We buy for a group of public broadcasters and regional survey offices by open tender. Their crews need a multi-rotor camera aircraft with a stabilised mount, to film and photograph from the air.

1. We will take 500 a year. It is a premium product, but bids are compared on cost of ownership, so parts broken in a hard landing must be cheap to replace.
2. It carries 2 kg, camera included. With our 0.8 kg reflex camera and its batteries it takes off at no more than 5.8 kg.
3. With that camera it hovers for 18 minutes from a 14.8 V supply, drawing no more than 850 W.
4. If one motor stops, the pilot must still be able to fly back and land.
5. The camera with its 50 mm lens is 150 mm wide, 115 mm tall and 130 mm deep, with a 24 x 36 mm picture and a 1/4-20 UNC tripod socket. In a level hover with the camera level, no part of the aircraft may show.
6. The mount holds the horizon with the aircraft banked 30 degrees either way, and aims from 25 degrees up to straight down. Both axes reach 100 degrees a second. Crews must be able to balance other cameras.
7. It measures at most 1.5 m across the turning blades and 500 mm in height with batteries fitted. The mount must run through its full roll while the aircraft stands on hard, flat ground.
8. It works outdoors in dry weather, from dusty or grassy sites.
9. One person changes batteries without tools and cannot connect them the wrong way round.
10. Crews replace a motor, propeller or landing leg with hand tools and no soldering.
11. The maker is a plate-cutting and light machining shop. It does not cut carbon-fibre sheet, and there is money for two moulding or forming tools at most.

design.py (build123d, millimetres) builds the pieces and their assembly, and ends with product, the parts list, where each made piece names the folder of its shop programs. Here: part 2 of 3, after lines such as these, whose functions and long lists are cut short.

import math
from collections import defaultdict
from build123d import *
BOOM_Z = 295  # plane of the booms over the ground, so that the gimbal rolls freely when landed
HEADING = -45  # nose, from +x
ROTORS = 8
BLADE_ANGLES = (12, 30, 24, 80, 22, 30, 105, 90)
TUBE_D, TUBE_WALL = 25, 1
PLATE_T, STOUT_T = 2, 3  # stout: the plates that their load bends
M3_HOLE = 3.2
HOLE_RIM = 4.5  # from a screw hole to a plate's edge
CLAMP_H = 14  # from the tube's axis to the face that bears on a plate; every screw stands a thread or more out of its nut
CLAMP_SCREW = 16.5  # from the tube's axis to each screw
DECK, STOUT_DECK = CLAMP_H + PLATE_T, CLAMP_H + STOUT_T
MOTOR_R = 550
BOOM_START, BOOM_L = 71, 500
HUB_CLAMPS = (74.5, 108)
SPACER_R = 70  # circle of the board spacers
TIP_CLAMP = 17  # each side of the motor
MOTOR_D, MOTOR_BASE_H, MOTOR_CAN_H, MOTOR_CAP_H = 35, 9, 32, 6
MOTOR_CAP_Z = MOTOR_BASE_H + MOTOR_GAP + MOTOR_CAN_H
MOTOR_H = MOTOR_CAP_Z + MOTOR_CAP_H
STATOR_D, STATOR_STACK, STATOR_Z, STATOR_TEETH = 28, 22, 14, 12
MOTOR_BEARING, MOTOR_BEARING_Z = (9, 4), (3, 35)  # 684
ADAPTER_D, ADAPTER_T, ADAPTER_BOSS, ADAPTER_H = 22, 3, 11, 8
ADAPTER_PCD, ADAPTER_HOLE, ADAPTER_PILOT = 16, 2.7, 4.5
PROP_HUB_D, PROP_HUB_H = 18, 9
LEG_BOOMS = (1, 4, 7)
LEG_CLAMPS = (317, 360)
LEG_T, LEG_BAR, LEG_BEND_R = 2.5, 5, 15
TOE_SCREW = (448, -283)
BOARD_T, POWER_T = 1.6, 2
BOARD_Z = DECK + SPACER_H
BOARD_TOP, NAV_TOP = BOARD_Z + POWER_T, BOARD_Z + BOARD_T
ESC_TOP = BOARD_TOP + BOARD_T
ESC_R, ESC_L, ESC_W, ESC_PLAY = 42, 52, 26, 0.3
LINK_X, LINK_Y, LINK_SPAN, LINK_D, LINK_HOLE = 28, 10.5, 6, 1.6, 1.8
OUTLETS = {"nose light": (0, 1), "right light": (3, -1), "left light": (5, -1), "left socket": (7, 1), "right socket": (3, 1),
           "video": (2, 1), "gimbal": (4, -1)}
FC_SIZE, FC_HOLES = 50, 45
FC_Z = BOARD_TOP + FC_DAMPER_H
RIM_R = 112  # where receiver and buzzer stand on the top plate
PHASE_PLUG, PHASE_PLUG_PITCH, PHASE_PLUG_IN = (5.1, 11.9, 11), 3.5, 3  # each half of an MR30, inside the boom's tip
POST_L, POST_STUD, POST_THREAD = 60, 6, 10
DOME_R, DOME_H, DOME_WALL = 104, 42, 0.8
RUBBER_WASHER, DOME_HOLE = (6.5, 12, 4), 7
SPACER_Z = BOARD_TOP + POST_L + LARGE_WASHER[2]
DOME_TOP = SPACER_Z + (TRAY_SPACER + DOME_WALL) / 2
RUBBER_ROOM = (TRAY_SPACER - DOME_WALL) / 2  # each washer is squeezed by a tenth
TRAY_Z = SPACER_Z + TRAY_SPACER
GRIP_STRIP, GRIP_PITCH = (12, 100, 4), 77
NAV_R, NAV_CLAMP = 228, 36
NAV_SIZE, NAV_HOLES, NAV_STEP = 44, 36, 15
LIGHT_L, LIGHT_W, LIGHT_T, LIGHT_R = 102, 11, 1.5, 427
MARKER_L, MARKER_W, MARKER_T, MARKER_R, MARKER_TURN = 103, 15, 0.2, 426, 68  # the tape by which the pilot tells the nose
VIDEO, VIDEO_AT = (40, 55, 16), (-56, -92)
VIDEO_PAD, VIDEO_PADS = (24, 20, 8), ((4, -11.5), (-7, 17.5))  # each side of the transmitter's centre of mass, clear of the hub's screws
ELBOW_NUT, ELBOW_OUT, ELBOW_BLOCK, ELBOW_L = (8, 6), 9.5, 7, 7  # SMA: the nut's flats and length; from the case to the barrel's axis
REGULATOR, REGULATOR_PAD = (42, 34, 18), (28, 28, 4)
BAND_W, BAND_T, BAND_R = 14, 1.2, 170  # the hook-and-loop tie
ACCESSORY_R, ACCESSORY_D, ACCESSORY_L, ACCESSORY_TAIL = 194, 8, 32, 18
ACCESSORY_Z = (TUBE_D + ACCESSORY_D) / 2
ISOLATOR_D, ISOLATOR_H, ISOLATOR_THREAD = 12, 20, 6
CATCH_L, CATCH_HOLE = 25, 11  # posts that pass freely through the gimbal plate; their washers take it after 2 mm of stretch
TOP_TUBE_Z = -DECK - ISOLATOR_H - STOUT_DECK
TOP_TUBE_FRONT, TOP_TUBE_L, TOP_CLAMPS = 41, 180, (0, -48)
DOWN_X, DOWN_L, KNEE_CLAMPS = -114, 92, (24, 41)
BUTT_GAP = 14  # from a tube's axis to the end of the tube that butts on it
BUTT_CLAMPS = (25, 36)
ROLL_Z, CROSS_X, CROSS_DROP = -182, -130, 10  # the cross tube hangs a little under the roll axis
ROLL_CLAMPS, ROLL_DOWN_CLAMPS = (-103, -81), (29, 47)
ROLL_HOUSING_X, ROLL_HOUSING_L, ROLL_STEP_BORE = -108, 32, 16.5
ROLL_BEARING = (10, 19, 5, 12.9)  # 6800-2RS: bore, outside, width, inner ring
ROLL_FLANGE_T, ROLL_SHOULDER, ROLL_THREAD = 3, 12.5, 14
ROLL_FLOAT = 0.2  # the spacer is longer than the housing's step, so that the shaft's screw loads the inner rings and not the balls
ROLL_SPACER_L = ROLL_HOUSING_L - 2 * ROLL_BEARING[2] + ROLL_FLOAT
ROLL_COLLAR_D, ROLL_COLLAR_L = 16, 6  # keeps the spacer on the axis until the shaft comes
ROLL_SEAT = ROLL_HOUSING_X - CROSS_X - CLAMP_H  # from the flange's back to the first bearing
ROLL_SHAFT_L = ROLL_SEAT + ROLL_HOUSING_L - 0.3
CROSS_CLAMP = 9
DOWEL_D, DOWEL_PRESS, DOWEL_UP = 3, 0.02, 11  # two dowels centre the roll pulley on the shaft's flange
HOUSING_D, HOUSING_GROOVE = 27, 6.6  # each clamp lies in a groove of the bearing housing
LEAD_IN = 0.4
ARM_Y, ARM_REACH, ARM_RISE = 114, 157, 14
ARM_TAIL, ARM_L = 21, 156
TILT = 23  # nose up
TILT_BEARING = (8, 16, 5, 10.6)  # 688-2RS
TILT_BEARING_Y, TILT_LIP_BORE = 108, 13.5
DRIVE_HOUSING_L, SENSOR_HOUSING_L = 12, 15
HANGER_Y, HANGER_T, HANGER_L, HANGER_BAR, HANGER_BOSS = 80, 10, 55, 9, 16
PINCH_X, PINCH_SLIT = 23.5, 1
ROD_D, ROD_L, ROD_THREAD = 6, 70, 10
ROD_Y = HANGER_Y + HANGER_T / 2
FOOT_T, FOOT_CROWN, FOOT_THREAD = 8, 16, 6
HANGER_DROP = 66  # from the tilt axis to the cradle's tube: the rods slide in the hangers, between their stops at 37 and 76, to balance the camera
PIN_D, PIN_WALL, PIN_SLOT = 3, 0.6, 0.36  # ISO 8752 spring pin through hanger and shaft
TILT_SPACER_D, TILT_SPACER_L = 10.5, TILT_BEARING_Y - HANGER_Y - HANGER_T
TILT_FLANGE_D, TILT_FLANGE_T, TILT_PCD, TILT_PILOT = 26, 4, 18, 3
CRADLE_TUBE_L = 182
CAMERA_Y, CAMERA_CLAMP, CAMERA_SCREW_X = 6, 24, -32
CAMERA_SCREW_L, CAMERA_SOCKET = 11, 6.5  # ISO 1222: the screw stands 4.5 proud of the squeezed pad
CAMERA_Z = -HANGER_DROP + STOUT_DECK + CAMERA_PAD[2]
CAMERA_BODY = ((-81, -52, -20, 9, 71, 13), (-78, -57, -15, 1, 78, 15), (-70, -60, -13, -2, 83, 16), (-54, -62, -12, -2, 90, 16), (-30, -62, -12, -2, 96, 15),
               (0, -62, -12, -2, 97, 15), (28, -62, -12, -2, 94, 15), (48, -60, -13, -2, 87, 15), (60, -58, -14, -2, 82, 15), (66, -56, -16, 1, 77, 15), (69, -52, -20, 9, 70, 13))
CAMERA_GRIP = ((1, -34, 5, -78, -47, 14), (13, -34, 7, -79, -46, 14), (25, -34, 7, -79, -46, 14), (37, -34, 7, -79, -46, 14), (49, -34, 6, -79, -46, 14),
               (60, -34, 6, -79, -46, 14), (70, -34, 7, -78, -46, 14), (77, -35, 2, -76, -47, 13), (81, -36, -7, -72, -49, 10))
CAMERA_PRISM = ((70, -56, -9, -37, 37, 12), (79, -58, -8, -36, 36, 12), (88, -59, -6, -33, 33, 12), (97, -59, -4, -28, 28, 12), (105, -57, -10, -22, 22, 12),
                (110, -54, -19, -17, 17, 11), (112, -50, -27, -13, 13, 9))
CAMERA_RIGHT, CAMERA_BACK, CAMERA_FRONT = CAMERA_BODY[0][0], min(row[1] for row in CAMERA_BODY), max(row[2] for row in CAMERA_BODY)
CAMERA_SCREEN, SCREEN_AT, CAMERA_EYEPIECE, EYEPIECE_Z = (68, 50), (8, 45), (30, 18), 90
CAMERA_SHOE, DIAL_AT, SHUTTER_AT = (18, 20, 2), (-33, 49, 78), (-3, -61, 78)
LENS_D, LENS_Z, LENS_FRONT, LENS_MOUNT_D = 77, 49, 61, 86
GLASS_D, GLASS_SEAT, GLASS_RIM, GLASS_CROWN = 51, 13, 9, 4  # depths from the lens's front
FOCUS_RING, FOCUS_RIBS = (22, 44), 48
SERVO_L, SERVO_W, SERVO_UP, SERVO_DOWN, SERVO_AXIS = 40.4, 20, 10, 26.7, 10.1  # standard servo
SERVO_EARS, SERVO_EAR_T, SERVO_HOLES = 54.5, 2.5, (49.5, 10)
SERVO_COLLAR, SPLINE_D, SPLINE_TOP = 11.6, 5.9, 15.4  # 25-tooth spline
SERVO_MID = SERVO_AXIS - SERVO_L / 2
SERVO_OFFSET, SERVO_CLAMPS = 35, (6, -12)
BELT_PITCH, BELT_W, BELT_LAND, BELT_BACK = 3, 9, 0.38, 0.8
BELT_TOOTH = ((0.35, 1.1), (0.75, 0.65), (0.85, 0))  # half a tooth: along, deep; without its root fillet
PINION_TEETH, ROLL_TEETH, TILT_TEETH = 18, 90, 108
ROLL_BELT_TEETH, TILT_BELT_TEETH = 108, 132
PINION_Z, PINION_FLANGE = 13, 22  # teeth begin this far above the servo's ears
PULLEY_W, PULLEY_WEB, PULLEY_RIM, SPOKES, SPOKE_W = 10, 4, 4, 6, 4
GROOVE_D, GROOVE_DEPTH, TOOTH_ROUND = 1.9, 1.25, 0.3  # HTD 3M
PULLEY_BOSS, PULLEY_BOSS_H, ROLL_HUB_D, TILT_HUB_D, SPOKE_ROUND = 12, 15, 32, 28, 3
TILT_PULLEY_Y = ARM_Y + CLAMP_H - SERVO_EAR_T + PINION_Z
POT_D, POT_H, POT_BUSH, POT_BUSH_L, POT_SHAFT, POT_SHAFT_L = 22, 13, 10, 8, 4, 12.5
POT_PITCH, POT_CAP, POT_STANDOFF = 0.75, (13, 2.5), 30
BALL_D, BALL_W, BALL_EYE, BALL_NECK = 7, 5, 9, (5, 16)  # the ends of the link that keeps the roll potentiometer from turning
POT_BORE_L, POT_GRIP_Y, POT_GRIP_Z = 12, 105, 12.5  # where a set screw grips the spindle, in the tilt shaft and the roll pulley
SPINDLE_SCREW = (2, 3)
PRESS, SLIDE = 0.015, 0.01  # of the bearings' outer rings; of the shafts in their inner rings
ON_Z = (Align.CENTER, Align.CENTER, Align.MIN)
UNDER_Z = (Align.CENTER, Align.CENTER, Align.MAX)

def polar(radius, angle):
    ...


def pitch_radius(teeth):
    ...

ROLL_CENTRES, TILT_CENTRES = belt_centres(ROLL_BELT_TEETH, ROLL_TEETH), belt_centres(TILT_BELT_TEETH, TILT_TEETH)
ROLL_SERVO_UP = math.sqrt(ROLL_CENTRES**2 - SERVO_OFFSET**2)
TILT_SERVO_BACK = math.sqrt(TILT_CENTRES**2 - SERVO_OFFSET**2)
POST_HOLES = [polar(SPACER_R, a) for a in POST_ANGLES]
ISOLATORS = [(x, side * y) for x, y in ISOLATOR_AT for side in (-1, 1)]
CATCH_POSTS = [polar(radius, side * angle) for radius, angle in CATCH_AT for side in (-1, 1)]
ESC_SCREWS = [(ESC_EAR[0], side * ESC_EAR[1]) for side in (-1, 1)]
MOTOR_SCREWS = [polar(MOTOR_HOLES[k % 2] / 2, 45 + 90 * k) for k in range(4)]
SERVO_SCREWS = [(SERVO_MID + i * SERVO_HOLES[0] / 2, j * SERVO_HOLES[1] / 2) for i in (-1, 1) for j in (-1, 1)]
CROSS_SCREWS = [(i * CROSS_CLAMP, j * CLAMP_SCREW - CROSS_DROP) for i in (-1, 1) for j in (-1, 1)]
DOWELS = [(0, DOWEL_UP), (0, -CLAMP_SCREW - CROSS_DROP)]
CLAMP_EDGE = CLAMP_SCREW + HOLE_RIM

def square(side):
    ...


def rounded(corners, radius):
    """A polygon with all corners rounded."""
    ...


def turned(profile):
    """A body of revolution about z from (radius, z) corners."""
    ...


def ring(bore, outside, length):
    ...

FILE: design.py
def housing(length, bores, grooves):
    """A sleeve with 25 mm seats for the split clamps; bores: (diameter, depth) from the mouth at z = 0."""
    r, mouth = HOUSING_D / 2, bores[0][0] / 2
    inside, z = [(mouth + LEAD_IN, 0)], LEAD_IN
    for d, depth in bores:
        inside += [(d / 2, z), (d / 2, depth)]
        z = depth
    if bores[-1][0] == bores[0][0]:
        inside[-1:] = [(mouth, length - LEAD_IN), (mouth + LEAD_IN, length)]
    with BuildPart() as sleeve:
        add(turned([(r - LEAD_IN, 0), (r, LEAD_IN), (r, length), *inside[::-1]]))
        with Locations(*[(0, 0, z - HOUSING_GROOVE / 2) for z in grooves]):
            add(ring(TUBE_D, 2 * HOUSING_D, HOUSING_GROOVE), mode=Mode.SUBTRACT)
    return sleeve.part


# The rear roll bearing lies against the step; the front one is pressed in by both rings until it meets the spacer, just short of the step
ROLL_BORES = ((ROLL_BEARING[1] - PRESS, ROLL_BEARING[2]), (ROLL_STEP_BORE, ROLL_HOUSING_L - ROLL_BEARING[2]), (ROLL_BEARING[1] - PRESS, ROLL_HOUSING_L))
DRIVE_BORES = ((TILT_BEARING[1] - PRESS, TILT_BEARING[2]), (TILT_LIP_BORE, DRIVE_HOUSING_L))
SENSOR_BORES = ((TILT_BEARING[1] - PRESS, TILT_BEARING[2]), (TILT_LIP_BORE, SENSOR_HOUSING_L - POT_BUSH_L), (POT_BUSH, SENSOR_HOUSING_L))
ROLL_GROOVES, TILT_GROOVES = [ROLL_HOUSING_X + ROLL_HOUSING_L - x for x in ROLL_CLAMPS[::-1]], [ARM_Y - TILT_BEARING_Y]


def make_roll_housing():
    return housing(ROLL_HOUSING_L, ROLL_BORES, ROLL_GROOVES)


def make_drive_housing():
    return housing(DRIVE_HOUSING_L, DRIVE_BORES, TILT_GROOVES)


def make_sensor_housing():
    return housing(SENSOR_HOUSING_L, SENSOR_BORES, TILT_GROOVES)


def roll_shaft_profile():
    """From the flange's front to the end of the journal."""
    r = (ROLL_BEARING[0] - SLIDE) / 2
    return [(ROLL_SHOULDER / 2 + 1, ROLL_FLANGE_T), (ROLL_SHOULDER / 2, ROLL_FLANGE_T + 1),
            (ROLL_SHOULDER / 2, ROLL_SEAT), (r, ROLL_SEAT), (r, ROLL_SHAFT_L - LEAD_IN), (r - LEAD_IN, ROLL_SHAFT_L)]


def roll_flange_outline():
    """Covers the cross tube's two clamps and the upper dowel; y is up."""
    side, low, top = CROSS_CLAMP + HOLE_RIM, -CROSS_DROP - CLAMP_EDGE, DOWEL_UP + HOLE_RIM
    return rounded([(-side, low), (side, low), (side, top), (-side, top)], HOLE_RIM)


def make_roll_shaft():
    flange = roll_flange_outline()
    with BuildPart() as shaft:
        extrude(flange, ROLL_FLANGE_T)
        add(turned([(0, ROLL_FLANGE_T), *roll_shaft_profile(), (3, ROLL_SHAFT_L), (3, ROLL_SHAFT_L - ROLL_THREAD), (0, ROLL_SHAFT_L - ROLL_THREAD)]))
        with Locations(*CROSS_SCREWS):
            Cylinder(M3_HOLE / 2 + 0.1, ROLL_FLANGE_T, align=ON_Z, mode=Mode.SUBTRACT)
        with Locations(*DOWELS):
            Cylinder((DOWEL_D - DOWEL_PRESS) / 2, ROLL_FLANGE_T, align=ON_Z, mode=Mode.SUBTRACT)
    return shaft.part


ROLL_SPACER = (ROLL_BEARING[0] + 0.2, ROLL_SHOULDER, ROLL_SPACER_L)
TILT_SPACER = (TILT_BEARING[0] + 0.2, TILT_SPACER_D, TILT_SPACER_L)
DRIVE_SHAFT_L = TILT_PULLEY_Y - HANGER_Y
STUB_L = TILT_BEARING_Y + TILT_BEARING[2] - HANGER_Y  # from the hanger's inner face through the bearing
STUB_R = (TILT_BEARING[0] - SLIDE) / 2
STUB_HOLE_Z = HANGER_Y + STUB_L - POT_GRIP_Y
DOWEL_L = ROLL_FLANGE_T + 2 * CLAMP_H + PULLEY_WEB


def roll_spacer_profile():
    """From one end to the far edge of the collar."""
    r, collar = ROLL_SHOULDER / 2, (ROLL_SPACER_L - ROLL_COLLAR_L) / 2
    return [(r - 0.1, 0), (r, 0.1), (r, collar - 2), (ROLL_COLLAR_D / 2, collar), (ROLL_COLLAR_D / 2, collar + ROLL_COLLAR_L)]


def make_roll_spacer():
    half, bore = roll_spacer_profile()[:-1], ROLL_SPACER[0] / 2
    return turned([(bore, 0), *half, *[(r, ROLL_SPACER_L - z) for r, z in half[::-1]], (bore, ROLL_SPACER_L)])


def make_tilt_spacer():
    return ring(*TILT_SPACER)


def drive_shaft_profile():
    """From the flange's face, at z = 0, to the end that enters the hanger."""
    seat = DRIVE_SHAFT_L - STUB_L
    return [(TILT_FLANGE_D / 2, 0), (TILT_FLANGE_D / 2, TILT_FLANGE_T), (TILT_SPACER_D / 2 + 1, TILT_FLANGE_T), (TILT_SPACER_D / 2, TILT_FLANGE_T + 1),
            (TILT_SPACER_D / 2, seat), (STUB_R, seat), (STUB_R, DRIVE_SHAFT_L - LEAD_IN), (STUB_R - LEAD_IN, DRIVE_SHAFT_L)]


def pilot_profile():
    r = TILT_BEARING[0] / 2 - 0.02
    return [(r - LEAD_IN, -TILT_PILOT), (r, LEAD_IN - TILT_PILOT), (r, 0)]


def make_drive_shaft():
    with BuildPart() as shaft:
        add(turned([(0, -TILT_PILOT), *pilot_profile(), *drive_shaft_profile(), (0, DRIVE_SHAFT_L)]))
        with PolarLocations(TILT_PCD / 2, 4):
            Cylinder(1.5, TILT_FLANGE_T, align=ON_Z, mode=Mode.SUBTRACT)
        with Locations(Location((0, 0, DRIVE_SHAFT_L - HANGER_T / 2), (90, 0, 0))):
            Cylinder(PIN_D / 2, TILT_SPACER_D, mode=Mode.SUBTRACT)
    return shaft.part


def sensor_shaft_profile():
    """Journal, the collar between bearing and hanger, and the end that enters the hanger."""
    r, start, end = TILT_SPACER_D / 2, TILT_BEARING[2], STUB_L - HANGER_T
    return [(STUB_R - LEAD_IN, 0), (STUB_R, LEAD_IN), (STUB_R, start), (r, start), (r, end), (STUB_R, end), (STUB_R, STUB_L - LEAD_IN), (STUB_R - LEAD_IN, STUB_L)]


def make_sensor_shaft():
    """The potentiometer's spindle enters the end at z = 0."""
    r = POT_SHAFT / 2
    with BuildPart() as shaft:
        add(turned([(0, POT_BORE_L), (r, POT_BORE_L), (r, LEAD_IN), (r + LEAD_IN, 0), *sensor_shaft_profile(), (0, STUB_L)]))
        with Locations(Location((0, 0, STUB_HOLE_Z), (0, -90, 0))):
            Cylinder(SPINDLE_SCREW[0] / 2, TILT_SPACER_D, align=ON_Z, mode=Mode.SUBTRACT)  # M2 set screw
        with Locations(Location((0, 0, STUB_L - HANGER_T / 2), (90, 0, 0))):
            Cylinder(PIN_D / 2, TILT_SPACER_D, mode=Mode.SUBTRACT)
    return shaft.part


def tip_radius(teeth):
    return pitch_radius(teeth) - BELT_LAND


def groove_radius(teeth):
    return tip_radius(teeth) - GROOVE_DEPTH + GROOVE_D / 2


def toothed_disc(teeth):
    with BuildSketch() as disc:
        Circle(tip_radius(teeth))
        with PolarLocations(groove_radius(teeth), teeth):
            Circle(GROOVE_D / 2, mode=Mode.SUBTRACT)
        fillet([corner for corner in disc.vertices() if math.hypot(corner.X, corner.Y) > tip_radius(teeth) - 0.01], TOOTH_ROUND)
    return disc.sketch


def spoke_windows(teeth, hub_d, holes):
    """Where screws pass between two spokes, the web stays whole."""
    with BuildSketch() as windows:
        Circle(tip_radius(teeth) - PULLEY_RIM)
        Circle(hub_d / 2, mode=Mode.SUBTRACT)
        with PolarLocations(0, SPOKES):
            Rectangle(teeth, SPOKE_W, align=(Align.MIN, Align.CENTER), mode=Mode.SUBTRACT)
        fillet(windows.vertices(), SPOKE_ROUND)
    return Sketch([window for window in windows.faces() if not any(window.is_inside(hole) for hole in holes)])


def spoked_pulley(teeth, hub_d, bore, holes, boss_d=0):
    disc, windows = toothed_disc(teeth), spoke_windows(teeth, hub_d, holes)
    with BuildPart() as pulley:
        extrude(disc, PULLEY_W)
        with BuildSketch(Plane.XY.offset(PULLEY_WEB)):
            Circle(tip_radius(teeth) - PULLEY_RIM + 0.5)
        extrude(amount=PULLEY_W, mode=Mode.SUBTRACT)
        extrude(windows, PULLEY_WEB, mode=Mode.SUBTRACT)
        if boss_d:
            Cylinder(boss_d / 2, PULLEY_BOSS_H, align=ON_Z)
        Cylinder(bore / 2, PULLEY_BOSS_H, align=ON_Z, mode=Mode.SUBTRACT)
        with Locations((0, 0, PULLEY_BOSS_H if boss_d else PULLEY_WEB)):
            Cone(bore / 2, bore / 2 + LEAD_IN, LEAD_IN, align=UNDER_Z, mode=Mode.SUBTRACT)
        with Locations(*holes):
            Cylinder(M3_HOLE / 2 + 0.1, PULLEY_WEB, align=ON_Z, mode=Mode.SUBTRACT)
    return pulley.part


TILT_SCREWS = [polar(TILT_PCD / 2, 90 * k) for k in range(4)]


def make_roll_pulley():
    wheel = spoked_pulley(ROLL_TEETH, ROLL_HUB_D, POT_SHAFT, CROSS_SCREWS, PULLEY_BOSS)
    with BuildPart() as pulley:
        add(wheel)
        with Locations(*DOWELS):
            Cylinder(DOWEL_D / 2, PULLEY_WEB, align=ON_Z, mode=Mode.SUBTRACT)
        with Locations(Location((0, 0, POT_GRIP_Z), (0, 90, 0))):
            Cylinder(SPINDLE_SCREW[0] / 2, PULLEY_BOSS, align=ON_Z, mode=Mode.SUBTRACT)  # M2 set screw, reached past the belt with a long driver
    return pulley.part


def make_tilt_pulley():
    return spoked_pulley(TILT_TEETH, TILT_HUB_D, TILT_BEARING[0], TILT_SCREWS)


def belt(belt_teeth, wheel_teeth, centres, phase):
    """The wheel turns about the origin, the pinion at x = centres; one tooth lies in the wheel's groove at the angle phase."""
    large, small = pitch_radius(wheel_teeth), pitch_radius(PINION_TEETH)
    leave = math.acos((large - small) / centres)  # where the straight runs touch
    run, wrap = centres * math.sin(leave), large * (2 * math.pi - 2 * leave)

    def point(s, out):
        s %= belt_teeth * BELT_PITCH
        if s < wrap:
            x, r, t, on = 0, large, leave + s / large, 0
        elif s < wrap + run:
            x, r, t, on = 0, large, -leave, s - wrap
        elif s < wrap + run + 2 * leave * small:
            x, r, t, on = centres, small, (s - wrap - run) / small - leave, 0
        else:
            x, r, t, on = centres, small, leave, s - wrap - run - 2 * leave * small
        return x + (r + out) * math.cos(t) - on * math.sin(t), (r + out) * math.sin(t) + on * math.cos(t)

    first = (math.radians(phase) - leave) * large
    tooth = [(-s, deep) for s, deep in BELT_TOOTH[::-1]] + list(BELT_TOOTH)
    inside = [point(first + k * BELT_PITCH + s, 0.03 - BELT_LAND - deep) for k in range(belt_teeth) for s, deep in tooth]
    a, b, c, d = (point(s, BELT_BACK) for s in (0, wrap, wrap + run, wrap + run + 2 * leave * small))
    with BuildPart() as loop:
        with BuildSketch():
            with BuildLine():
                ThreePointArc(a, (-large - BELT_BACK, 0), b)
                Line(b, c)
                ThreePointArc(c, (centres + small + BELT_BACK, 0), d)
                Line(d, a)
            make_face()
            add(Face(Wire.make_polygon(inside)), mode=Mode.SUBTRACT)
        extrude(amount=BELT_W)
    return loop.part


def pinion_phase(wheel_teeth, centres, phase):
    """The angle at which a groove of the pinion takes a tooth of that belt."""
    large, small = pitch_radius(wheel_teeth), pitch_radius(PINION_TEETH)
    leave = math.acos((large - small) / centres)
    return math.degrees(((math.radians(phase) + leave) * large - centres * math.sin(leave)) / small - leave)


ROLL_BELT_ANGLE = math.degrees(math.atan2(ROLL_SERVO_UP, SERVO_OFFSET))  # seen from behind
TILT_BELT_ANGLE = math.degrees(math.atan2(SERVO_OFFSET, TILT_SERVO_BACK))  # seen from the left
ROLL_PHASE, TILT_PHASE = -ROLL_BELT_ANGLE, ARM_RISE - TILT - TILT_BELT_ANGLE


def make_roll_belt():
    return belt(ROLL_BELT_TEETH, ROLL_TEETH, ROLL_CENTRES, ROLL_PHASE)


def make_tilt_belt():
    return belt(TILT_BELT_TEETH, TILT_TEETH, TILT_CENTRES, TILT_PHASE)


def make_servo_pulley():
    """As it sits on the servo, whose ears lie on z = 0."""
    disc = toothed_disc(PINION_TEETH)
    with BuildPart() as pinion:
        with BuildSketch(Plane.XY.offset(PINION_Z)):
            add(disc)
        extrude(amount=PULLEY_W)
        with Locations((0, 0, PINION_Z - 0.5), (0, 0, PINION_Z + PULLEY_W + 0.5)):
            Cylinder(PINION_FLANGE / 2, 1)
        Cylinder(SPLINE_D / 2, SPLINE_TOP, align=ON_Z, mode=Mode.SUBTRACT)
        Cylinder(M3_HOLE / 2, 2 * SPLINE_TOP, align=ON_Z, mode=Mode.SUBTRACT)
        with Locations((0, 0, SPLINE_TOP + 2)):
            Cylinder(3.5, PULLEY_W, align=ON_Z, mode=Mode.SUBTRACT)
    return pinion.part


def make_servo_case():
    with BuildPart() as case:
        with BuildSketch(Plane.XY.offset(-SERVO_DOWN)):
            with Locations((SERVO_MID, 0)):
                RectangleRounded(SERVO_L, SERVO_W, 1.5)
        extrude(amount=SERVO_DOWN + SERVO_UP)
        for z in (-3, 6 - SERVO_DOWN):  # seams between lid, middle and floor
            with BuildSketch(Plane.XY.offset(z)):
                with Locations((SERVO_MID, 0)):
                    Rectangle(SERVO_L + 1, SERVO_W + 1)
                    RectangleRounded(SERVO_L - 0.6, SERVO_W - 0.6, 1.2, mode=Mode.SUBTRACT)
            extrude(amount=0.3, mode=Mode.SUBTRACT)
        with BuildSketch():
            with Locations((SERVO_MID, 0)):
                RectangleRounded(SERVO_EARS, SERVO_W - 2, 1.5)
            with Locations(*SERVO_SCREWS):
                Circle(M3_HOLE / 2 + 0.1, mode=Mode.SUBTRACT)
        extrude(amount=SERVO_EAR_T)
        Cylinder(6.5, SERVO_COLLAR, align=ON_Z)
        with Locations((0, 0, SERVO_COLLAR)):
            Hole(SPLINE_D / 2 + 0.05, 4)
    return case.part


def make_servo_output():
    low = SERVO_COLLAR - 4
    return turned([(0, low), (SPLINE_D / 2, low), (SPLINE_D / 2, SPLINE_TOP), (1.5, SPLINE_TOP), (1.5, SPLINE_TOP - 5), (0, SPLINE_TOP - 5)])


def make_potentiometer_body():
    """Its mounting face lies on z = 0, the threaded bush points to +z."""
    r, bore, cap, end = POT_D / 2, POT_SHAFT / 2 + 0.05, POT_CAP[0] / 2, -POT_H - POT_CAP[1]
    return turned([(0, end), (cap - 0.5, end), (cap, end + 0.5), (cap, -POT_H), (r - 1.5, -POT_H), (r, 1.5 - POT_H), (r, 0),
                   (POT_BUSH / 2, 0), (POT_BUSH / 2, POT_BUSH_L), (bore, POT_BUSH_L), (bore, -2), (0, -2)])


def make_potentiometer_spindle():
    r, top = POT_SHAFT / 2 - 0.01, POT_BUSH_L + POT_SHAFT_L
    return turned([(0, -2), (r, -2), (r, top - 0.3), (r - 0.3, top), (0, top)])


def lofted(plane, rows):
    """A smooth body through rounded rectangles: offset from the plane, from and to along its x, from and to along its y, corner radius."""
    with BuildPart() as body:
        for away, x0, x1, y0, y1, radius in rows:
            with BuildSketch(plane.offset(away)):
                with Locations(((x0 + x1) / 2, (y0 + y1) / 2)):
                    RectangleRounded(x1 - x0, y1 - y0, radius)
        loft()
    return body.part


def lens_barrel():
    """Along z from the camera's front: mount, barrel, ribbed focus ring, hood bayonet, filter rim and the ring round the glass."""
    r, mount, glass, front = LENS_D / 2, LENS_MOUNT_D / 2, GLASS_D / 2, LENS_FRONT
    near, far = FOCUS_RING
    with BuildPart() as barrel:
        add(turned([(0, CAMERA_FRONT - 6), (mount, CAMERA_FRONT - 6), (mount, -7), (mount - 4, -3), (r - 4, -3), (r - 4, 1), (r - 1, 6), (r - 1, near - 1), (r - 2, near - 1),
                    (r - 2, near), (r, near), (r, far), (r - 2, far), (r - 2, far + 1), (r - 0.5, far + 1), (r - 0.5, front - 9), (r - 3, front - 9), (r - 3, front - 6),
                    (r - 1, front - 6), (r - 1, front - 1), (r - 2, front), (r - 3.5, front), (r - 3.5, front - 2), (glass + 1, front - 3.5), (glass, front - 5),
                    (glass, front - GLASS_SEAT), (0, front - GLASS_SEAT)]))
        with BuildSketch(Plane.XY.offset(near + 2)):
            with PolarLocations(r, FOCUS_RIBS, 180 / FOCUS_RIBS):
                Rectangle(1.6, 1.6)
        extrude(amount=far - near - 4, mode=Mode.SUBTRACT)
    return barrel.part


def make_camera():
    """A reflex camera with its lens along +x; the base lies on z = 0, the lens's axis over y = 0."""
    shells = [lofted(Plane.XZ, [(-y, *row) for y, *row in CAMERA_BODY]), lofted(Plane.XY, CAMERA_GRIP), lofted(Plane.XY, CAMERA_PRISM)]
    barrel, crown = lens_barrel(), CAMERA_PRISM[-1]
    with BuildPart() as camera:
        for shell in shells:
            add(shell)
        split(bisect_by=Plane.XY)
        with Locations(Location((0, 0, LENS_Z), (0, 90, 0))):
            add(barrel)
        with BuildSketch(Plane.YZ.offset(CAMERA_BACK - 3)):
            with Locations((0, EYEPIECE_Z)):
                RectangleRounded(*CAMERA_EYEPIECE, 5)
            with Locations(SCREEN_AT):
                RectangleRounded(*CAMERA_SCREEN, 3)
        extrude(amount=14)
        with Locations(((crown[1] + crown[2]) / 2, 0, crown[0])):
            Box(*CAMERA_SHOE[:2], 2 * CAMERA_SHOE[2])
            Box(CAMERA_SHOE[0], CAMERA_SHOE[1] - 7, CAMERA_SHOE[2], align=ON_Z, mode=Mode.SUBTRACT)  # ISO 518 flash shoe
        with Locations(DIAL_AT):
            Cylinder(10, 15, align=ON_Z)  # mode dial
        with Locations(Location(SHUTTER_AT, (0, 25, 0))):
            Cylinder(5, 8)  # shutter button
        with Locations((CAMERA_SCREW_X, 0, 0)):
            Cylinder(6.35 / 2, CAMERA_SOCKET, align=ON_Z, mode=Mode.SUBTRACT)  # 1/4-20 UNC tripod socket
    return camera.part


def make_lens_glass():
    """The front element, along z from the lens's front."""
    r = GLASS_D / 2 - 0.05
    with BuildPart() as glass:
        with BuildSketch(Plane.XZ):
            with BuildLine():
                Polyline((0, -GLASS_CROWN), (0, -GLASS_SEAT), (r, -GLASS_SEAT), (r, -GLASS_RIM))
                TangentArc((0, -GLASS_CROWN), (r, -GLASS_RIM), tangent=(1, 0))
            make_face()
        revolve(axis=Axis.Z)
    return glass.part


# ---------------------------------------------------------------- standard parts

def screw(d, length, head_d, head_h, key, button=False):
    tip = 0.12 * d
    head = [(head_d / 2, 0.15 * head_h), (0.42 * head_d, 0.55 * head_h), (0.24 * head_d, head_h)] if button else [(head_d / 2, 0.9 * head_h), (head_d / 2 - 0.1 * head_h, head_h)]
    with BuildPart() as part:
        add(turned([(0, -length), (d / 2 - tip, -length), (d / 2, tip - length), (d / 2, 0), (head_d / 2, 0), *head, (0, head_h)]))
        with BuildSketch(Plane.XY.offset(head_h)):
            RegularPolygon(key / 2, 6, major_radius=False)
        extrude(amount=-0.55 * head_h, mode=Mode.SUBTRACT)
    return part.part


def make_cap_screw(d, length):
    return screw(d, length, *{2.5: (4.5, 2.5, 2), 3: (5.5, 3, 2.5)}[d])


def make_button_screw(d, length):
    return screw(d, length, *{3: (5.7, 1.65, 2), 6: (10.5, 3.3, 4), 6.35: (11, 3.4, 4)}[d], button=True)


def make_set_screw(d, length):
    with BuildPart() as part:
        add(turned([(0, -length), (0.375 * d, -length), (d / 2, d / 8 - length), (d / 2, 0), (0, 0)]))
        with BuildSketch():
            RegularPolygon(d / 4, 6, major_radius=False)
        extrude(amount=-d / 2, mode=Mode.SUBTRACT)
    return part.part


def make_nut(d, flats, hexagon, height):
    with BuildPart() as nut:
        with BuildSketch():
            RegularPolygon(flats / 2, 6, major_radius=False)
        extrude(amount=hexagon)
        if height > hexagon:
            with Locations((0, 0, hexagon)):
                Cone(0.47 * flats, 0.4 * flats, height - hexagon, align=ON_Z)
        Cylinder(d / 2, height, align=ON_Z, mode=Mode.SUBTRACT)
    return nut.part


def make_standoff(length, stud=0, deep=6):
    with BuildPart() as standoff:
        with BuildSketch():
            RegularPolygon(2.75, 6, major_radius=False)
        extrude(amount=length)
        with Locations((0, 0, length)):
            Hole(1.5, deep if stud else length)
        if stud:
            Cylinder(1.5, stud, align=UNDER_Z)
    return standoff.part


def make_dowel():
    r = DOWEL_D / 2
    return turned([(0, 0), (r - 0.3, 0), (r, 0.3), (r, DOWEL_L - 0.3), (r - 0.3, DOWEL_L), (0, DOWEL_L)])


def make_spring_pin():
    """As it sits in its hole, from z = 0 down."""
    with BuildPart() as pin:
        with Locations((0, 0, -HANGER_BOSS / 2)):
            Cylinder(PIN_D / 2, HANGER_BOSS)
            chamfer(pin.edges().filter_by(GeomType.CIRCLE), PIN_WALL, PIN_WALL / 2)
            Cylinder(PIN_D / 2 - PIN_WALL, HANGER_BOSS, mode=Mode.SUBTRACT)
            Box(PIN_SLOT, PIN_D, HANGER_BOSS, align=(Align.CENTER, Align.MAX, Align.CENTER), mode=Mode.SUBTRACT)
    return pin.part


def make_rubber_mount(d, high, deep=5):
    """A waisted rubber bobbin with an M3 socket bonded into each end."""
    r = d / 2
    return turned([(0, deep), (1.5, deep), (1.5, 0), (r, 0), (r, 2), (0.8 * r, high / 2), (r, high - 2), (r, high), (1.5, high), (1.5, high - deep), (0, high - deep)])


def make_inner_ring(bearing):
    return ring(bearing[0], bearing[3], bearing[2])


def make_outer_ring(bearing):
    return ring(bearing[3] + 0.1, bearing[1], bearing[2])


# ---------------------------------------------------------------- where each copy goes, and in which order

places, bodies, joins, order, cables = defaultdict(list), defaultdict(list), [], [], []
UP, DOWN, FORE, AFT, LEFT, RIGHT = (0, 0, 1), (0, 0, -1), (1, 0, 0), (-1, 0, 0), (0, 1, 0), (0, -1, 0)
FLIP = Rot(180, 0, 0)
AIRCRAFT = Pos(0, 0, BOOM_Z) * Rot(0, 0, HEADING)


def frame(parent, origin, x, z):
    return parent * Plane(origin=origin, x_dir=x, z_dir=z).location


def spot(place, point=(0, 0, 0)):
    return [round(v, 3) for v in (place * Pos(*point)).position]


def way(place, direction):
    return [round(v, 5) for v in ((place * Pos(*direction)).position - place.position).normalized()]


def put(piece, place, body="frame"):
    places[piece].append(place)
    bodies[body].append(f"{piece}-{len(places[piece])}")
    return bodies[body][-1]


def step(copies, place=None, direction=UP, travel=60):
    """One step of assembly: the copies come from that direction of the place."""
    copies = [copies] if isinstance(copies, str) else list(copies)
    return {"put": copies, "from": way(place, direction), "travel": travel} if place else {"put": copies}


def group(name, steps):
    order.append({"group": name, "steps": steps})
    return "@" + name


def clamps(stations, tube, body="frame", above=PLATE_T, below=0, nuts=(-1, 1), screw="Clamp screw"):
    """Split clamps at those places: x along the tube, z toward the screws' heads; above and below lie plates of these thicknesses.

    Where a plate lies only on the screws' ends, the half under it is threaded, so that the plate comes off and the clamp stays set.
    The nuts have a nylon ring wherever the screw is long enough for one.
    With no tube, the clamps close on the grooves of a bearing housing, or belong to a set that has its join.
    """
    made = defaultdict(list)
    nut = "Clamp nut, thread lock" if screw == "Clamp screw" and above + below > PLATE_T else "Lock nut"
    for place in stations:
        made["upper"].append(put("Clamp half", place, body))
        made["lower"].append(put("Clamp half" if above else "Threaded clamp half", place * FLIP, body))
        for side in (-1, 1):
            made["screws"].append(put(screw, place * Pos(0, side * CLAMP_SCREW, CLAMP_H + above), body))
            if side in nuts:
                made["nuts"].append(put(nut, place * Pos(0, side * CLAMP_SCREW, -CLAMP_H - below) * FLIP, body))
    if tube:
        joins.append([made["upper"][0], tube, "clamp"])
    return made


def plated_clamps(stations, tube, body="frame"):
    """Clamps between two plates."""
    return clamps(stations, tube, body, below=PLATE_T)


def bolted(sets, place, *cover):
    """Steps that close clamps on their tubes: upper halves, what lies on them, screws and nuts."""
    halves, screws, nuts = ([name for one in sets for name in one[key]] for key in ("upper", "screws", "nuts"))
    return [step(halves, place), *[step(c, place) for c in cover], step(screws, place, UP, 45), step(nuts, place, DOWN, 12)]


def sandwich(place, first, second, tube, body, piece, *where):
    """Plates above and below that join a tube that is there (clamps: first) to a new one (clamps: second)."""
    lower, upper = ([put(piece, at * Pos(0, 0, z), body) for at in where] for z in (-DECK, CLAMP_H))
    return [step(first["lower"], place, DOWN), step(lower, place, DOWN), step(second["lower"], place), step(tube, place), *bolted([first, second], place, upper)]


# Hub
BOOMS = [AIRCRAFT * Rot(0, 0, -360 / ROTORS * k) for k in range(ROTORS)]
GAPS = [polar(SPACER_R, 360 / ROTORS * (k + 0.5)) for k in range(ROTORS)]
bottom_plate = put("Centre plate", AIRCRAFT * Pos(0, 0, -DECK))
top_plate = put("Centre plate", AIRCRAFT * Pos(0, 0, CLAMP_H))
booms = [put("Boom", boom * Pos(BOOM_START, 0, 0)) for boom in BOOMS]
hub_clamps = [clamps([boom * Pos(r, 0, 0) * FLIP for r in HUB_CLAMPS], tube, below=PLATE_T, screw="Long clamp screw") for boom, tube in zip(BOOMS, booms)]
bottom_deck = group("bottom deck", [
    step(bottom_plate),
    step([put("Gimbal isolator", AIRCRAFT * Pos(x, y, -DECK - ISOLATOR_H)) for x, y in ISOLATORS], AIRCRAFT, DOWN),
    step([put("Catch post", AIRCRAFT * Pos(x, y, -DECK - CATCH_L)) for x, y in CATCH_POSTS], AIRCRAFT, DOWN),
    step([put("Button screw, thread lock", AIRCRAFT * Pos(x, y, -CLAMP_H)) for x, y in ISOLATORS], AIRCRAFT),
    step([put("Plate screw, thread lock", AIRCRAFT * Pos(x, y, -CLAMP_H)) for x, y in CATCH_POSTS], AIRCRAFT)])

main = [
    step(top_plate),
    step([put("Board spacer", AIRCRAFT * Pos(x, y, DECK)) for x, y in GAPS], AIRCRAFT),
    step([put("Button screw, thread lock", AIRCRAFT * Pos(x, y, CLAMP_H) * FLIP) for x, y in GAPS], AIRCRAFT, DOWN),
    step([half for one in hub_clamps for half in one["lower"]], AIRCRAFT, DOWN),
    step(booms, AIRCRAFT, DOWN),
    *bolted(hub_clamps, AIRCRAFT * FLIP, bottom_deck)]

# Motors on the booms' tips; odd ones turn clockwise
TIP, PHASE_Z = BOOM_START + BOOM_L, 2.5  # the phase wires lie this far above a boom's axis
rotors, propeller_steps = [], []
for k, (boom, tube) in enumerate(zip(BOOMS, booms)):
    name, seat = f"rotor {k + 1}", boom * Pos(MOTOR_R, 0, DECK)
    spun = seat * Rot(0, 0, BLADE_ANGLES[k] - HEADING + 360 / ROTORS * k)
    hub = spun * Pos(0, 0, MOTOR_H + ADAPTER_H)
    stator, magnets = put("Motor stator", seat), put("Motor magnets", spun * Pos(0, 0, STATOR_Z), name)
    unit = [put("Motor base", seat), stator, *[put("Motor bearing", seat * Pos(0, 0, z)) for z in MOTOR_BEARING_Z],
            put("Motor bell", spun, name), put("Motor can", spun * Pos(0, 0, MOTOR_CAP_Z - MOTOR_CAN_H), name), magnets]
    motor = group(f"motor {k + 1}", [
        step(put("Motor plate", seat * Pos(0, 0, -PLATE_T))),
        step(unit, seat),
        step([put("Plate screw, thread lock", seat * Pos(x, y, -PLATE_T) * FLIP) for x, y in MOTOR_SCREWS], seat, DOWN),
        step(put("Propeller adapter", spun * Pos(0, 0, MOTOR_H), name), seat),
        step([put("Adapter screw, thread lock", spun * Pos(*polar(ADAPTER_PCD / 2, 90 * j), MOTOR_H + ADAPTER_T), name) for j in range(4)], seat)])
    tip = clamps([boom * Pos(MOTOR_R + x, 0, 0) * FLIP for x in (-TIP_CLAMP, TIP_CLAMP)], tube, above=0, below=PLATE_T)
    pair = [put(piece, boom * Pos(TIP - PHASE_PLUG_IN - n * PHASE_PLUG[2], 0, PHASE_Z) * Rot(0, 90, 0)) for n, piece in ((2, "Motor socket"), (1, "Motor plug"))]
    main += [step(tip["lower"], boom), step(motor, boom), *bolted([tip], boom * FLIP), step(pair, boom, FORE, 30)]
    propeller_steps.append([put("Anticlockwise propeller" if k % 2 else "Clockwise propeller", hub, name),
                            put("Washer", hub * Pos(0, 0, PROP_HUB_H), name), put("Propeller nut", hub * Pos(0, 0, PROP_HUB_H + 1.6), name)])
    rotors.append({"name": name, "at": spot(seat), "axis": [0, 0, 1 if k % 2 else -1], "by": [stator, magnets]})

# Legs
for k in LEG_BOOMS:
    boom = BOOMS[k]
    across = boom * Rot(90, 0, 0)
    hips = clamps([across * Pos(r, 0, 0) for r in LEG_CLAMPS], booms[k], above=LEG_T, below=LEG_T, screw="Long clamp screw")
    main += [step(hips["lower"], across, DOWN), step(put("Left leg", boom), across, DOWN), *bolted([hips], across, put("Right leg", boom)),
             step(put("Short cap screw", across * Pos(*TOE_SCREW, LEG_T)), across),
             step(put("Lock nut", across * Pos(*TOE_SCREW, -LEG_T) * FLIP), across, DOWN)]

# Navigation stack
NAV = BOOMS[ROTORS // 2] * Pos(NAV_R, 0, 0)
GPS_Z = NAV_TOP + NAV_STEP
nav_deck = group("navigation deck", [
    step(put("Navigation plate", NAV * Pos(0, 0, CLAMP_H))),
    step([put("Board spacer", NAV * Pos(x, y, DECK)) for x, y in square(NAV_HOLES)], NAV),
    step([put("Button screw, thread lock", NAV * Pos(x, y, CLAMP_H) * FLIP) for x, y in square(NAV_HOLES)], NAV, DOWN)])
nav_clamps = clamps([NAV * Pos(x, 0, 0) for x in (-NAV_CLAMP, NAV_CLAMP)], booms[ROTORS // 2])
main += [step(nav_clamps["lower"], NAV, DOWN), *bolted([nav_clamps], NAV, nav_deck),
         step(put("Navigation board", NAV * Pos(0, 0, BOARD_Z)), NAV),
         step([put("Stacking spacer", NAV * Pos(x, y, NAV_TOP)) for x, y in square(NAV_HOLES)], NAV),
         step([put("Satellite receiver", NAV * Pos(0, 0, GPS_Z)), put("Satellite aerial", NAV * Pos(0, 0, GPS_Z + BOARD_T))], NAV),
         step([put("Stacking spacer", NAV * Pos(x, y, GPS_Z + BOARD_T)) for x, y in square(NAV_HOLES)], NAV)]

# Distribution board with its controllers, flight controller, dome and tray
power_board = put("Distribution board", AIRCRAFT * Pos(0, 0, BOARD_Z))
controllers, links = [put("Speed controller", boom * Pos(ESC_R, 0, BOARD_TOP)) for boom in BOOMS], []
for boom, controller in zip(BOOMS, controllers):
    for side in (-1, 1):
        links.append(put("Supply link", boom * Pos(ESC_R + LINK_X, side * (LINK_Y + LINK_SPAN / 2), ESC_TOP)))
        joins += [[links[-1], power_board, "solder"], [links[-1], controller, "solder"]]
EARS = [boom * Pos(ESC_R + x, y, 0) for boom in BOOMS for x, y in ESC_SCREWS]
power_deck = group("power deck", [
    step(power_board), step(controllers, AIRCRAFT),
    step([put("Short cap screw", ear * Pos(0, 0, ESC_TOP)) for ear in EARS], AIRCRAFT),
    step([put("Lock nut", ear * Pos(0, 0, BOARD_Z) * FLIP) for ear in EARS], AIRCRAFT, DOWN),
    step(links, AIRCRAFT),
    step([put("Controller damper", AIRCRAFT * Pos(x, y, BOARD_TOP)) for x, y in square(FC_HOLES)], AIRCRAFT),
    step([put("Button screw, thread lock", AIRCRAFT * Pos(x, y, BOARD_Z) * FLIP) for x, y in square(FC_HOLES)], AIRCRAFT, DOWN)])
INLETS = [AIRCRAFT * Rot(0, 0, 180 / ROTORS + turn) for turn in (0, 180)]
RADIO, ALARM = AIRCRAFT * Rot(0, 0, -180 / ROTORS), AIRCRAFT * Rot(0, 0, 540 / ROTORS)
taped = [put("Radio receiver", RADIO * Pos(RIM_R, 0, DECK)), put("Buzzer", ALARM * Pos(RIM_R, 0, DECK))]
joins += [[copy, top_plate, "glue"] for copy in taped]
cushions = [[put("Rubber washer", AIRCRAFT * Pos(x, y, z + (RUBBER_ROOM - RUBBER_WASHER[2]) / 2)) for x, y in POST_HOLES] for z in (SPACER_Z, DOME_TOP)]
tray = put("Battery tray", AIRCRAFT * Pos(0, 0, TRAY_Z))
grips = [put("Grip strip", AIRCRAFT * Pos(k * GRIP_PITCH, 0, TRAY_Z + PLATE_T)) for k in (-1, 0, 1)]
joins += [[grip, tray, "glue"] for grip in grips]
main += [
    step(power_deck, AIRCRAFT),
    step([put("Button screw, thread lock", AIRCRAFT * Pos(x, y, BOARD_TOP)) for x, y in GAPS if abs(y) > abs(x)], AIRCRAFT),
    step([put("Tray post", AIRCRAFT * Pos(x, y, BOARD_TOP)) for x, y in POST_HOLES], AIRCRAFT),  # with thread lock
    step(put("Flight controller", AIRCRAFT * Pos(0, 0, FC_Z)), AIRCRAFT),
    step([put("Button screw, thread lock", AIRCRAFT * Pos(x, y, FC_Z + BOARD_T)) for x, y in square(FC_HOLES)], AIRCRAFT),
    step(taped, AIRCRAFT),
    step([put("Large washer", AIRCRAFT * Pos(x, y, BOARD_TOP + POST_L)) for x, y in POST_HOLES], AIRCRAFT),
    step([put("Tray spacer", AIRCRAFT * Pos(x, y, SPACER_Z)) for x, y in POST_HOLES], AIRCRAFT),  # with thread lock
    step(cushions[0], AIRCRAFT), step(put("Dome", AIRCRAFT * Pos(0, 0, DOME_TOP - DOME_H)), AIRCRAFT), step(cushions[1], AIRCRAFT),
    step(tray, AIRCRAFT),
    step([put("Tray screw, nylon patch", AIRCRAFT * Pos(x, y, TRAY_Z + PLATE_T)) for x, y in POST_HOLES], AIRCRAFT),
    step(grips, AIRCRAFT)]

# Lights, ties, accessory sockets and video transmitter
LIGHTS = {"nose light": (1, "Red"), "right light": (-1, "Green"), "left light": (1, "Blue")}  # side of the boom, colour
for name, (side, colour) in LIGHTS.items():
    k = OUTLETS[name][0]
    place = BOOMS[k] * Pos(LIGHT_R, 0, 0) * Rot(-80 * side, 0, 0)
    joins.append([put(f"{colour} light strip", place), booms[k], "glue"])
    main.append(step(joins[-1][0], place))
MARKER = BOOMS[0] * Pos(MARKER_R, 0, 0) * Rot(MARKER_TURN, 0, 0)
joins.append([put("Nose marker", MARKER), booms[0], "glue"])
main.append(step(joins[-1][0], MARKER))
for piece, k, r, turn in (("White cable tie", 2, BAND_R, 0), ("Cable tie", 2, 455, 180)):
    joins.append([put(piece, BOOMS[k] * Pos(r, 0, 0) * Rot(turn, 0, 0)), booms[k], "tie"])
    main.append({"put": [joins[-1][0]], "in_place": "tied"})
SOCKET_TAIL = {"left socket": ACCESSORY_R - ACCESSORY_TAIL, "right socket": ACCESSORY_R}  # where its lead enters
for name, piece, turn in (("left socket", "Angled socket", 0), ("right socket", "Accessory socket", 90)):
    k = OUTLETS[name][0]
    socket = put(piece, BOOMS[k] * Pos(ACCESSORY_R, 0, ACCESSORY_Z) * Rot(0, turn, 0))
    tie = put("Socket tie", BOOMS[k] * Pos(SOCKET_TAIL[name] + ACCESSORY_TAIL / 2, 0, 0))
    joins += [[tie, booms[k], "tie"], [tie, socket, "tie"]]
    main += [step(socket, AIRCRAFT), {"put": [tie], "in_place": "tied"}]
SENDER = Pos(*VIDEO_AT, BOOM_Z - DECK - VIDEO_PAD[2])
video_pads = [put("Transmitter pad", SENDER * Pos(x, y, 0)) for x, y in VIDEO_PADS]
ELBOW = SENDER * Pos(0, -VIDEO[1] / 2, -VIDEO[2] / 2)
video = [put("Video transmitter", SENDER), put("Aerial elbow", ELBOW), put("Video aerial", ELBOW * Pos(-ELBOW_L, -ELBOW_OUT, 0))]
joins += [[*pair, "glue"] for pad in video_pads for pair in ((pad, bottom_plate), (video[0], pad))]

# Gimbal: top tube, down tube and the roll bearings
TOP = AIRCRAFT * Pos(0, 0, TOP_TUBE_Z)
ROLL = AIRCRAFT * Pos(0, 0, ROLL_Z)
top_tube = put("Top tube", TOP * Pos(TOP_TUBE_FRONT - TOP_TUBE_L, 0, 0))
top_clamps = clamps([TOP * Pos(x, 0, 0) * FLIP for x in TOP_CLAMPS], top_tube, above=0, below=STOUT_T)
hang = [step(top_tube), step(top_clamps["lower"], TOP), step(put("Gimbal plate", TOP * Pos(0, 0, CLAMP_H)), TOP), *bolted([top_clamps], TOP * FLIP)]


def corner(place, through, butting, body, stations=BUTT_CLAMPS):
    """x along the butting tube, y along the through tube, z along the screws."""
    first = plated_clamps([place * Pos(0, y, 0) * Rot(0, 0, 90) for y in (-CLAMP_SCREW, CLAMP_SCREW)], through, body)
    return first, plated_clamps([place * Pos(x, 0, 0) for x in stations], butting, body)


KNEE = frame(TOP, (DOWN_X, 0, 0), DOWN, RIGHT)
down_tube = put("Down tube", KNEE * Pos(BUTT_GAP, 0, 0))
hang += sandwich(KNEE, *corner(KNEE, top_tube, down_tube, "frame", KNEE_CLAMPS), down_tube, "frame", "Corner plate", KNEE)
CHEEK = frame(ROLL, (0, 0, 0), FORE, RIGHT)
SLEEVE = frame(ROLL, (ROLL_HOUSING_X + ROLL_HOUSING_L, 0, 0), UP, AFT)
STACK = SLEEVE * Pos(0, 0, -ROLL_FLOAT)  # the front bearing's outer face
roll_housing, roll_rings = put("Roll housing", SLEEVE), []
for z in (ROLL_BEARING[2] + ROLL_SPACER_L, 0):
    roll_rings.append([put("Roll bearing outer ring", STACK * Pos(0, 0, z)), put("Roll bearing inner ring", STACK * Pos(0, 0, z), "roll frame")])
    joins.append([roll_rings[-1][0], roll_housing, "press"])
roll_bearings = group("roll bearings", [step(roll_housing), step(roll_rings[0], SLEEVE),
                                        step(put("Roll spacer", STACK * Pos(0, 0, ROLL_BEARING[2]), "roll frame"), SLEEVE, DOWN), step(roll_rings[1], SLEEVE, DOWN)])
hang += sandwich(CHEEK, plated_clamps([CHEEK * Pos(DOWN_X, y, 0) * Rot(0, 0, 90) for y in ROLL_DOWN_CLAMPS], down_tube),
                 plated_clamps([CHEEK * Pos(x, 0, 0) for x in ROLL_CLAMPS], None), roll_bearings, "frame", "Roll plate", CHEEK)


def servo(name, place, plate_place, body, phase, through):
    """A servo with its pulley, on a plate or through it; place: the underside of its ears."""
    case, output = put("Servo case", place, body), put("Servo output", place, name)
    pinion = put("Servo pulley", phase, name)
    low, high = (0, SERVO_EAR_T + STOUT_T) if through else (-STOUT_T, SERVO_EAR_T)
    unit = group(name, [
        step(put("Servo plate", plate_place, body)),
        step([case, output], place, DOWN if through else UP),
        step([put("Short cap screw", place * Pos(x, y, low) * FLIP, body) for x, y in SERVO_SCREWS], place, DOWN),
        step([put("Lock nut", place * Pos(x, y, high), body) for x, y in SERVO_SCREWS], place),
        step(pinion, place),
        step(put("Button screw, thread lock", place * Pos(0, 0, SPLINE_TOP + 2), name), place)])
    return unit, [case, output], pinion


# Roll servo on the down tube; sliding its clamps tightens the belt
ROLL_SERVO = frame(ROLL, (DOWN_X - STOUT_DECK, -SERVO_OFFSET, ROLL_SERVO_UP), DOWN, AFT)
ROLL_WHEEL = frame(ROLL, (CROSS_X - CLAMP_H, 0, 0), RIGHT, AFT)
ROLL_LOOP = ROLL_WHEEL * Rot(0, 0, ROLL_BELT_ANGLE)
roll_servo, roll_motor, roll_pinion = servo("roll servo", ROLL_SERVO, ROLL_SERVO * Pos(0, 0, -STOUT_T), "frame",
                                            ROLL_LOOP * Pos(ROLL_CENTRES, 0, -PINION_Z) * Rot(0, 0, pinion_phase(ROLL_TEETH, ROLL_CENTRES, ROLL_PHASE)), False)
SADDLES = [frame(ROLL, (DOWN_X, 0, ROLL_SERVO_UP - x), DOWN, FORE) for x in SERVO_CLAMPS]
saddles = [clamps([saddle], tube, above=0, below=STOUT_T, nuts=nuts) for saddle, tube, nuts in zip(SADDLES, (down_tube, None), ((-1,), (-1, 1)))]
hang += [step([one["lower"][0] for one in saddles], ROLL, AFT), step(roll_servo, ROLL, AFT), *bolted(saddles, SADDLES[0]),
         step(put("Sensor standoff", SADDLES[0] * Pos(0, CLAMP_SCREW, -STOUT_DECK) * FLIP), ROLL, AFT)]  # with thread lock
regulator_pad = put("Regulator pad", KNEE * Pos(0, 0, DECK))
regulator = put("Servo regulator", KNEE * Pos(2, 0, DECK + REGULATOR_PAD[2]) * Rot(0, 0, 90))

# Cradle
ARMS = ROLL * Pos(CROSS_X, 0, -CROSS_DROP) * Rot(0, -ARM_RISE, 0)
PIVOT = ARMS * Pos(ARM_REACH, 0, 0)
CRADLE = PIVOT * Rot(0, ARM_RISE - TILT, 0)
BED = CRADLE * Pos(0, 0, -HANGER_DROP) * Rot(0, 0, 90)
cradle_tube = put("Cradle tube", BED * Pos(-CRADLE_TUBE_L / 2, 0, 0), "cradle")
cradle, rods = [step(cradle_tube)], {}
for side in (-1, 1):
    end = BED * Pos(side * ROD_Y, 0, 0) * FLIP
    foot, cap = put("Hanger foot", frame(CRADLE, (0, side * ROD_Y + FOOT_T / 2, -HANGER_DROP), FORE, RIGHT), "cradle"), put("Clamp half", end, "cradle")
    rods[side] = [put("Hanger rod", end * Pos(0, y, -CLAMP_H) * FLIP, "cradle") for y in (-CLAMP_SCREW, CLAMP_SCREW)]
    stops = [put("Rod stop", end * Pos(0, y, -CLAMP_H) * FLIP, "cradle") for y in (-CLAMP_SCREW, CLAMP_SCREW)]
    joins += [[cap, cradle_tube, "clamp"], [foot, cradle_tube, "clamp"], *[[stop, rod, "press"] for stop, rod in zip(stops, rods[side])]]
    cradle += [step(foot, CRADLE), step(cap, end),
               step([put("Hanger screw, thread lock", end * Pos(0, y, CLAMP_H), "cradle") for y in (-CLAMP_SCREW, CLAMP_SCREW)], end), step(rods[side], CRADLE),
               step(stops, CRADLE, UP, 80)]
bed_clamps = clamps([BED * Pos(CAMERA_Y + y, 0, 0) for y in (-CAMERA_CLAMP, CAMERA_CLAMP)], cradle_tube, "cradle", STOUT_T)
camera_tray = put("Camera tray", CRADLE * Pos(0, CAMERA_Y, CLAMP_H - HANGER_DROP), "cradle")
camera_pad = put("Camera pad", CRADLE * Pos(CAMERA_SCREW_X, CAMERA_Y, STOUT_DECK - HANGER_DROP), "cradle")
joins.append([camera_pad, camera_tray, "glue"])
cradle = group("cradle", cradle + [step(bed_clamps["lower"], BED, DOWN), *bolted([bed_clamps], BED, camera_tray), step(camera_pad, BED)])

# Roll frame: cross tube with shaft and pulley, side arms and tilt bearings
CROSS = frame(ROLL, (CROSS_X, 0, 0), LEFT, FORE)
cross_tube = put("Cross tube", CROSS * Pos(BUTT_GAP - ARM_Y, -CROSS_DROP, 0), "roll frame")
cross_clamps = clamps([CROSS * Pos(x, -CROSS_DROP, 0) for x in (-CROSS_CLAMP, CROSS_CLAMP)], cross_tube, "roll frame", ROLL_FLANGE_T, PULLEY_WEB, screw="Long clamp screw")
roll_shaft, roll_pulley = put("Roll shaft", CROSS * Pos(0, 0, CLAMP_H), "roll frame"), put("Roll pulley", ROLL_WHEEL, "roll frame")
dowels = [put("Dowel", CROSS * Pos(x, y, -CLAMP_H - PULLEY_WEB), "roll frame") for x, y in DOWELS]
joins += [[dowel, roll_shaft, "press"] for dowel in dowels]
spindle = group("roll shaft", [step(roll_shaft), step(dowels, CROSS, DOWN)])
yoke = [step(cross_tube), step(cross_clamps["lower"], CROSS, DOWN), step(roll_pulley, CROSS, DOWN), *bolted([cross_clamps], CROSS, spindle)]
OUT = {side: frame(CRADLE, (0, 0, 0), (-side, 0, 0), (0, side, 0)) for side in (-1, 1)}  # z along the tilt axis, outward; y up
TILT_WHEEL = OUT[1] * Pos(0, 0, TILT_PULLEY_Y)
shafts = {-1: put("Sensor shaft", OUT[-1] * Pos(0, 0, HANGER_Y + STUB_L) * Rot(0, 180, 0), "cradle"), 1: put("Drive shaft", TILT_WHEEL * Rot(0, 180, 0), "cradle")}
arms = {}
for side, piece in ((-1, "Sensor housing"), (1, "Drive housing")):
    elbow, wrist = ARMS * Pos(0, side * ARM_Y, 0) * Rot(0, 0, -90 * side), PIVOT * Pos(0, side * ARM_Y, 0)
    arms[side] = put("Side arm", ARMS * Pos(-ARM_TAIL, side * ARM_Y, 0), "roll frame")
    yoke += sandwich(ARMS, *corner(elbow, arms[side], cross_tube, "roll frame")[::-1], arms[side], "roll frame", "Corner strip",
                     *[elbow * Pos(0, y, 0) for y in (-CLAMP_SCREW, CLAMP_SCREW)])
    # Each pivot is built on the bench: bearing, shaft and hanger, pinned
    seat = OUT[side] * Pos(0, 0, TILT_BEARING_Y)
    sleeve, rings = put(piece, seat, "roll frame"), [put("Tilt bearing outer ring", seat, "roll frame"), put("Tilt bearing inner ring", seat, "cradle")]
    hanger = put("Hanger", OUT[side] * Pos(0, 0, HANGER_Y), "cradle")
    pin = put("Spring pin", frame(CRADLE, (0, side * ROD_Y, HANGER_BOSS / 2), LEFT, UP), "cradle")
    joins += [[rings[0], sleeve, "press"], [pin, hanger, "press"], [pin, shafts[side], "press"], *[[hanger, rod, "clamp"] for rod in rods[side]]]
    pivot = [step(sleeve), step(rings, seat, DOWN), step(shafts[side], seat, UP if side > 0 else DOWN)]
    if side > 0:
        pivot.append(step(put("Tilt spacer", OUT[side] * Pos(0, 0, HANGER_Y + HANGER_T), "cradle"), seat, DOWN))
    pivot += [step(hanger, seat, DOWN), step(pin, CRADLE),
              step([put("Long button screw, thread lock", OUT[side] * Pos(x, 0, HANGER_Y + HANGER_T), "cradle") for x in (-PINCH_X, PINCH_X)], seat)]
    yoke += sandwich(ARMS, plated_clamps([wrist * Pos(-x, 0, 0) for x in BUTT_CLAMPS], arms[side], "roll frame"),
                     plated_clamps([wrist * Rot(0, 0, 90)], None, "roll frame"), group(piece.lower(), pivot), "roll frame", "Pivot plate", wrist)
TILT_SERVO = frame(PIVOT, (-TILT_SERVO_BACK, TILT_PULLEY_Y - PINION_Z, SERVO_OFFSET), FORE, LEFT)
TILT_LOOP = TILT_WHEEL * Rot(0, 0, -TILT_PHASE)
tilt_servo, tilt_motor, tilt_pinion = servo("tilt servo", TILT_SERVO, TILT_SERVO * Pos(0, 0, SERVO_EAR_T + STOUT_T) * FLIP, "roll frame",
                                            TILT_LOOP * Pos(TILT_CENTRES, 0, -PINION_Z) * Rot(0, 0, pinion_phase(TILT_TEETH, TILT_CENTRES, TILT_PHASE)), True)
RIDERS = [frame(PIVOT, (x - TILT_SERVO_BACK, ARM_Y, 0), FORE, RIGHT) for x in SERVO_CLAMPS]
riders = clamps(RIDERS, arms[1], "roll frame", above=0, below=STOUT_T)
ROD_TOPS = [CRADLE * Pos(0, side * ROD_Y, CLAMP_H + ROD_L - HANGER_DROP) for side in (-1, 1)]
TILT_POT = OUT[-1] * Pos(0, 0, TILT_BEARING_Y + SENSOR_HOUSING_L) * FLIP
tilt_pot = [put("Potentiometer body", TILT_POT, "roll frame"), put("Potentiometer spindle", TILT_POT, "cradle")]  # its bush is screwed in with thread lock
tilt_pulley, tilt_belt = put("Tilt pulley", TILT_WHEEL, "cradle"), put("Tilt belt", TILT_LOOP * Pos(0, 0, (PULLEY_W - BELT_W) / 2), "roll frame")
ON_SPINDLE = Pos(POT_SHAFT / 2 - 0.01 + SPINDLE_SCREW[1], 0, 0) * Rot(0, 90, 0)  # its tip on the spindle
yoke = group("roll frame", yoke + [
    step(riders["lower"], ARMS, LEFT), step(tilt_servo, ARMS, LEFT), *bolted([riders], RIDERS[0]),
    step(cradle, CRADLE, DOWN, 120),
    step([put("Hanger strip", top, "cradle") for top in ROD_TOPS], CRADLE),
    step([put("Button screw, thread lock", top * Pos(x, 0, PLATE_T), "cradle") for top in ROD_TOPS for x in (-CLAMP_SCREW, CLAMP_SCREW)], CRADLE),
    step(tilt_pot, OUT[-1]), step(put("Spindle screw, thread lock", OUT[-1] * Pos(0, 0, POT_GRIP_Y) * ON_SPINDLE, "cradle"), CRADLE, FORE),
    step(tilt_pulley, OUT[1]),
    step([put("Pulley screw, thread lock", TILT_WHEEL * Pos(x, y, PULLEY_WEB), "cradle") for x, y in TILT_SCREWS], OUT[1]),
    {"put": [tilt_belt], "in_place": "wound"}])

# Roll potentiometer: it rides on its spindle, and a ball link from its arm to the standoff takes its drag
SENSOR_ARM = frame(ROLL, (DOWN_X - STOUT_DECK - POT_STANDOFF - BALL_W - PLATE_T, 0, 0), LEFT, FORE)
BALL = SENSOR_ARM * Pos(CLAMP_SCREW, 0, PLATE_T)
roll_pot = [put("Potentiometer body", SENSOR_ARM), put("Potentiometer spindle", SENSOR_ARM, "roll frame")]
roll_sensor = group("roll sensor", [
    step(put("Sensor arm", SENSOR_ARM)), step(roll_pot, ROLL, AFT), step(put("Potentiometer nut", SENSOR_ARM * Pos(0, 0, PLATE_T)), ROLL, FORE),
    step(put("Sensor link", BALL * Pos(0, 0, BALL_W / 2)), ROLL, FORE),
    step(put("Short cap screw", BALL * Pos(0, 0, -PLATE_T) * FLIP), ROLL, AFT), step(put("Lock nut", BALL * Pos(0, 0, BALL_W)), ROLL, FORE)])
roll_belt = put("Roll belt", ROLL_LOOP * Pos(0, 0, (PULLEY_W - BELT_W) / 2))  # endless: it goes on before the sensor's link
joins += [[regulator_pad, "Corner plate-2", "glue"], [regulator, regulator_pad, "glue"]]
CAMERA = CRADLE * Pos(0, CAMERA_Y, CAMERA_Z)
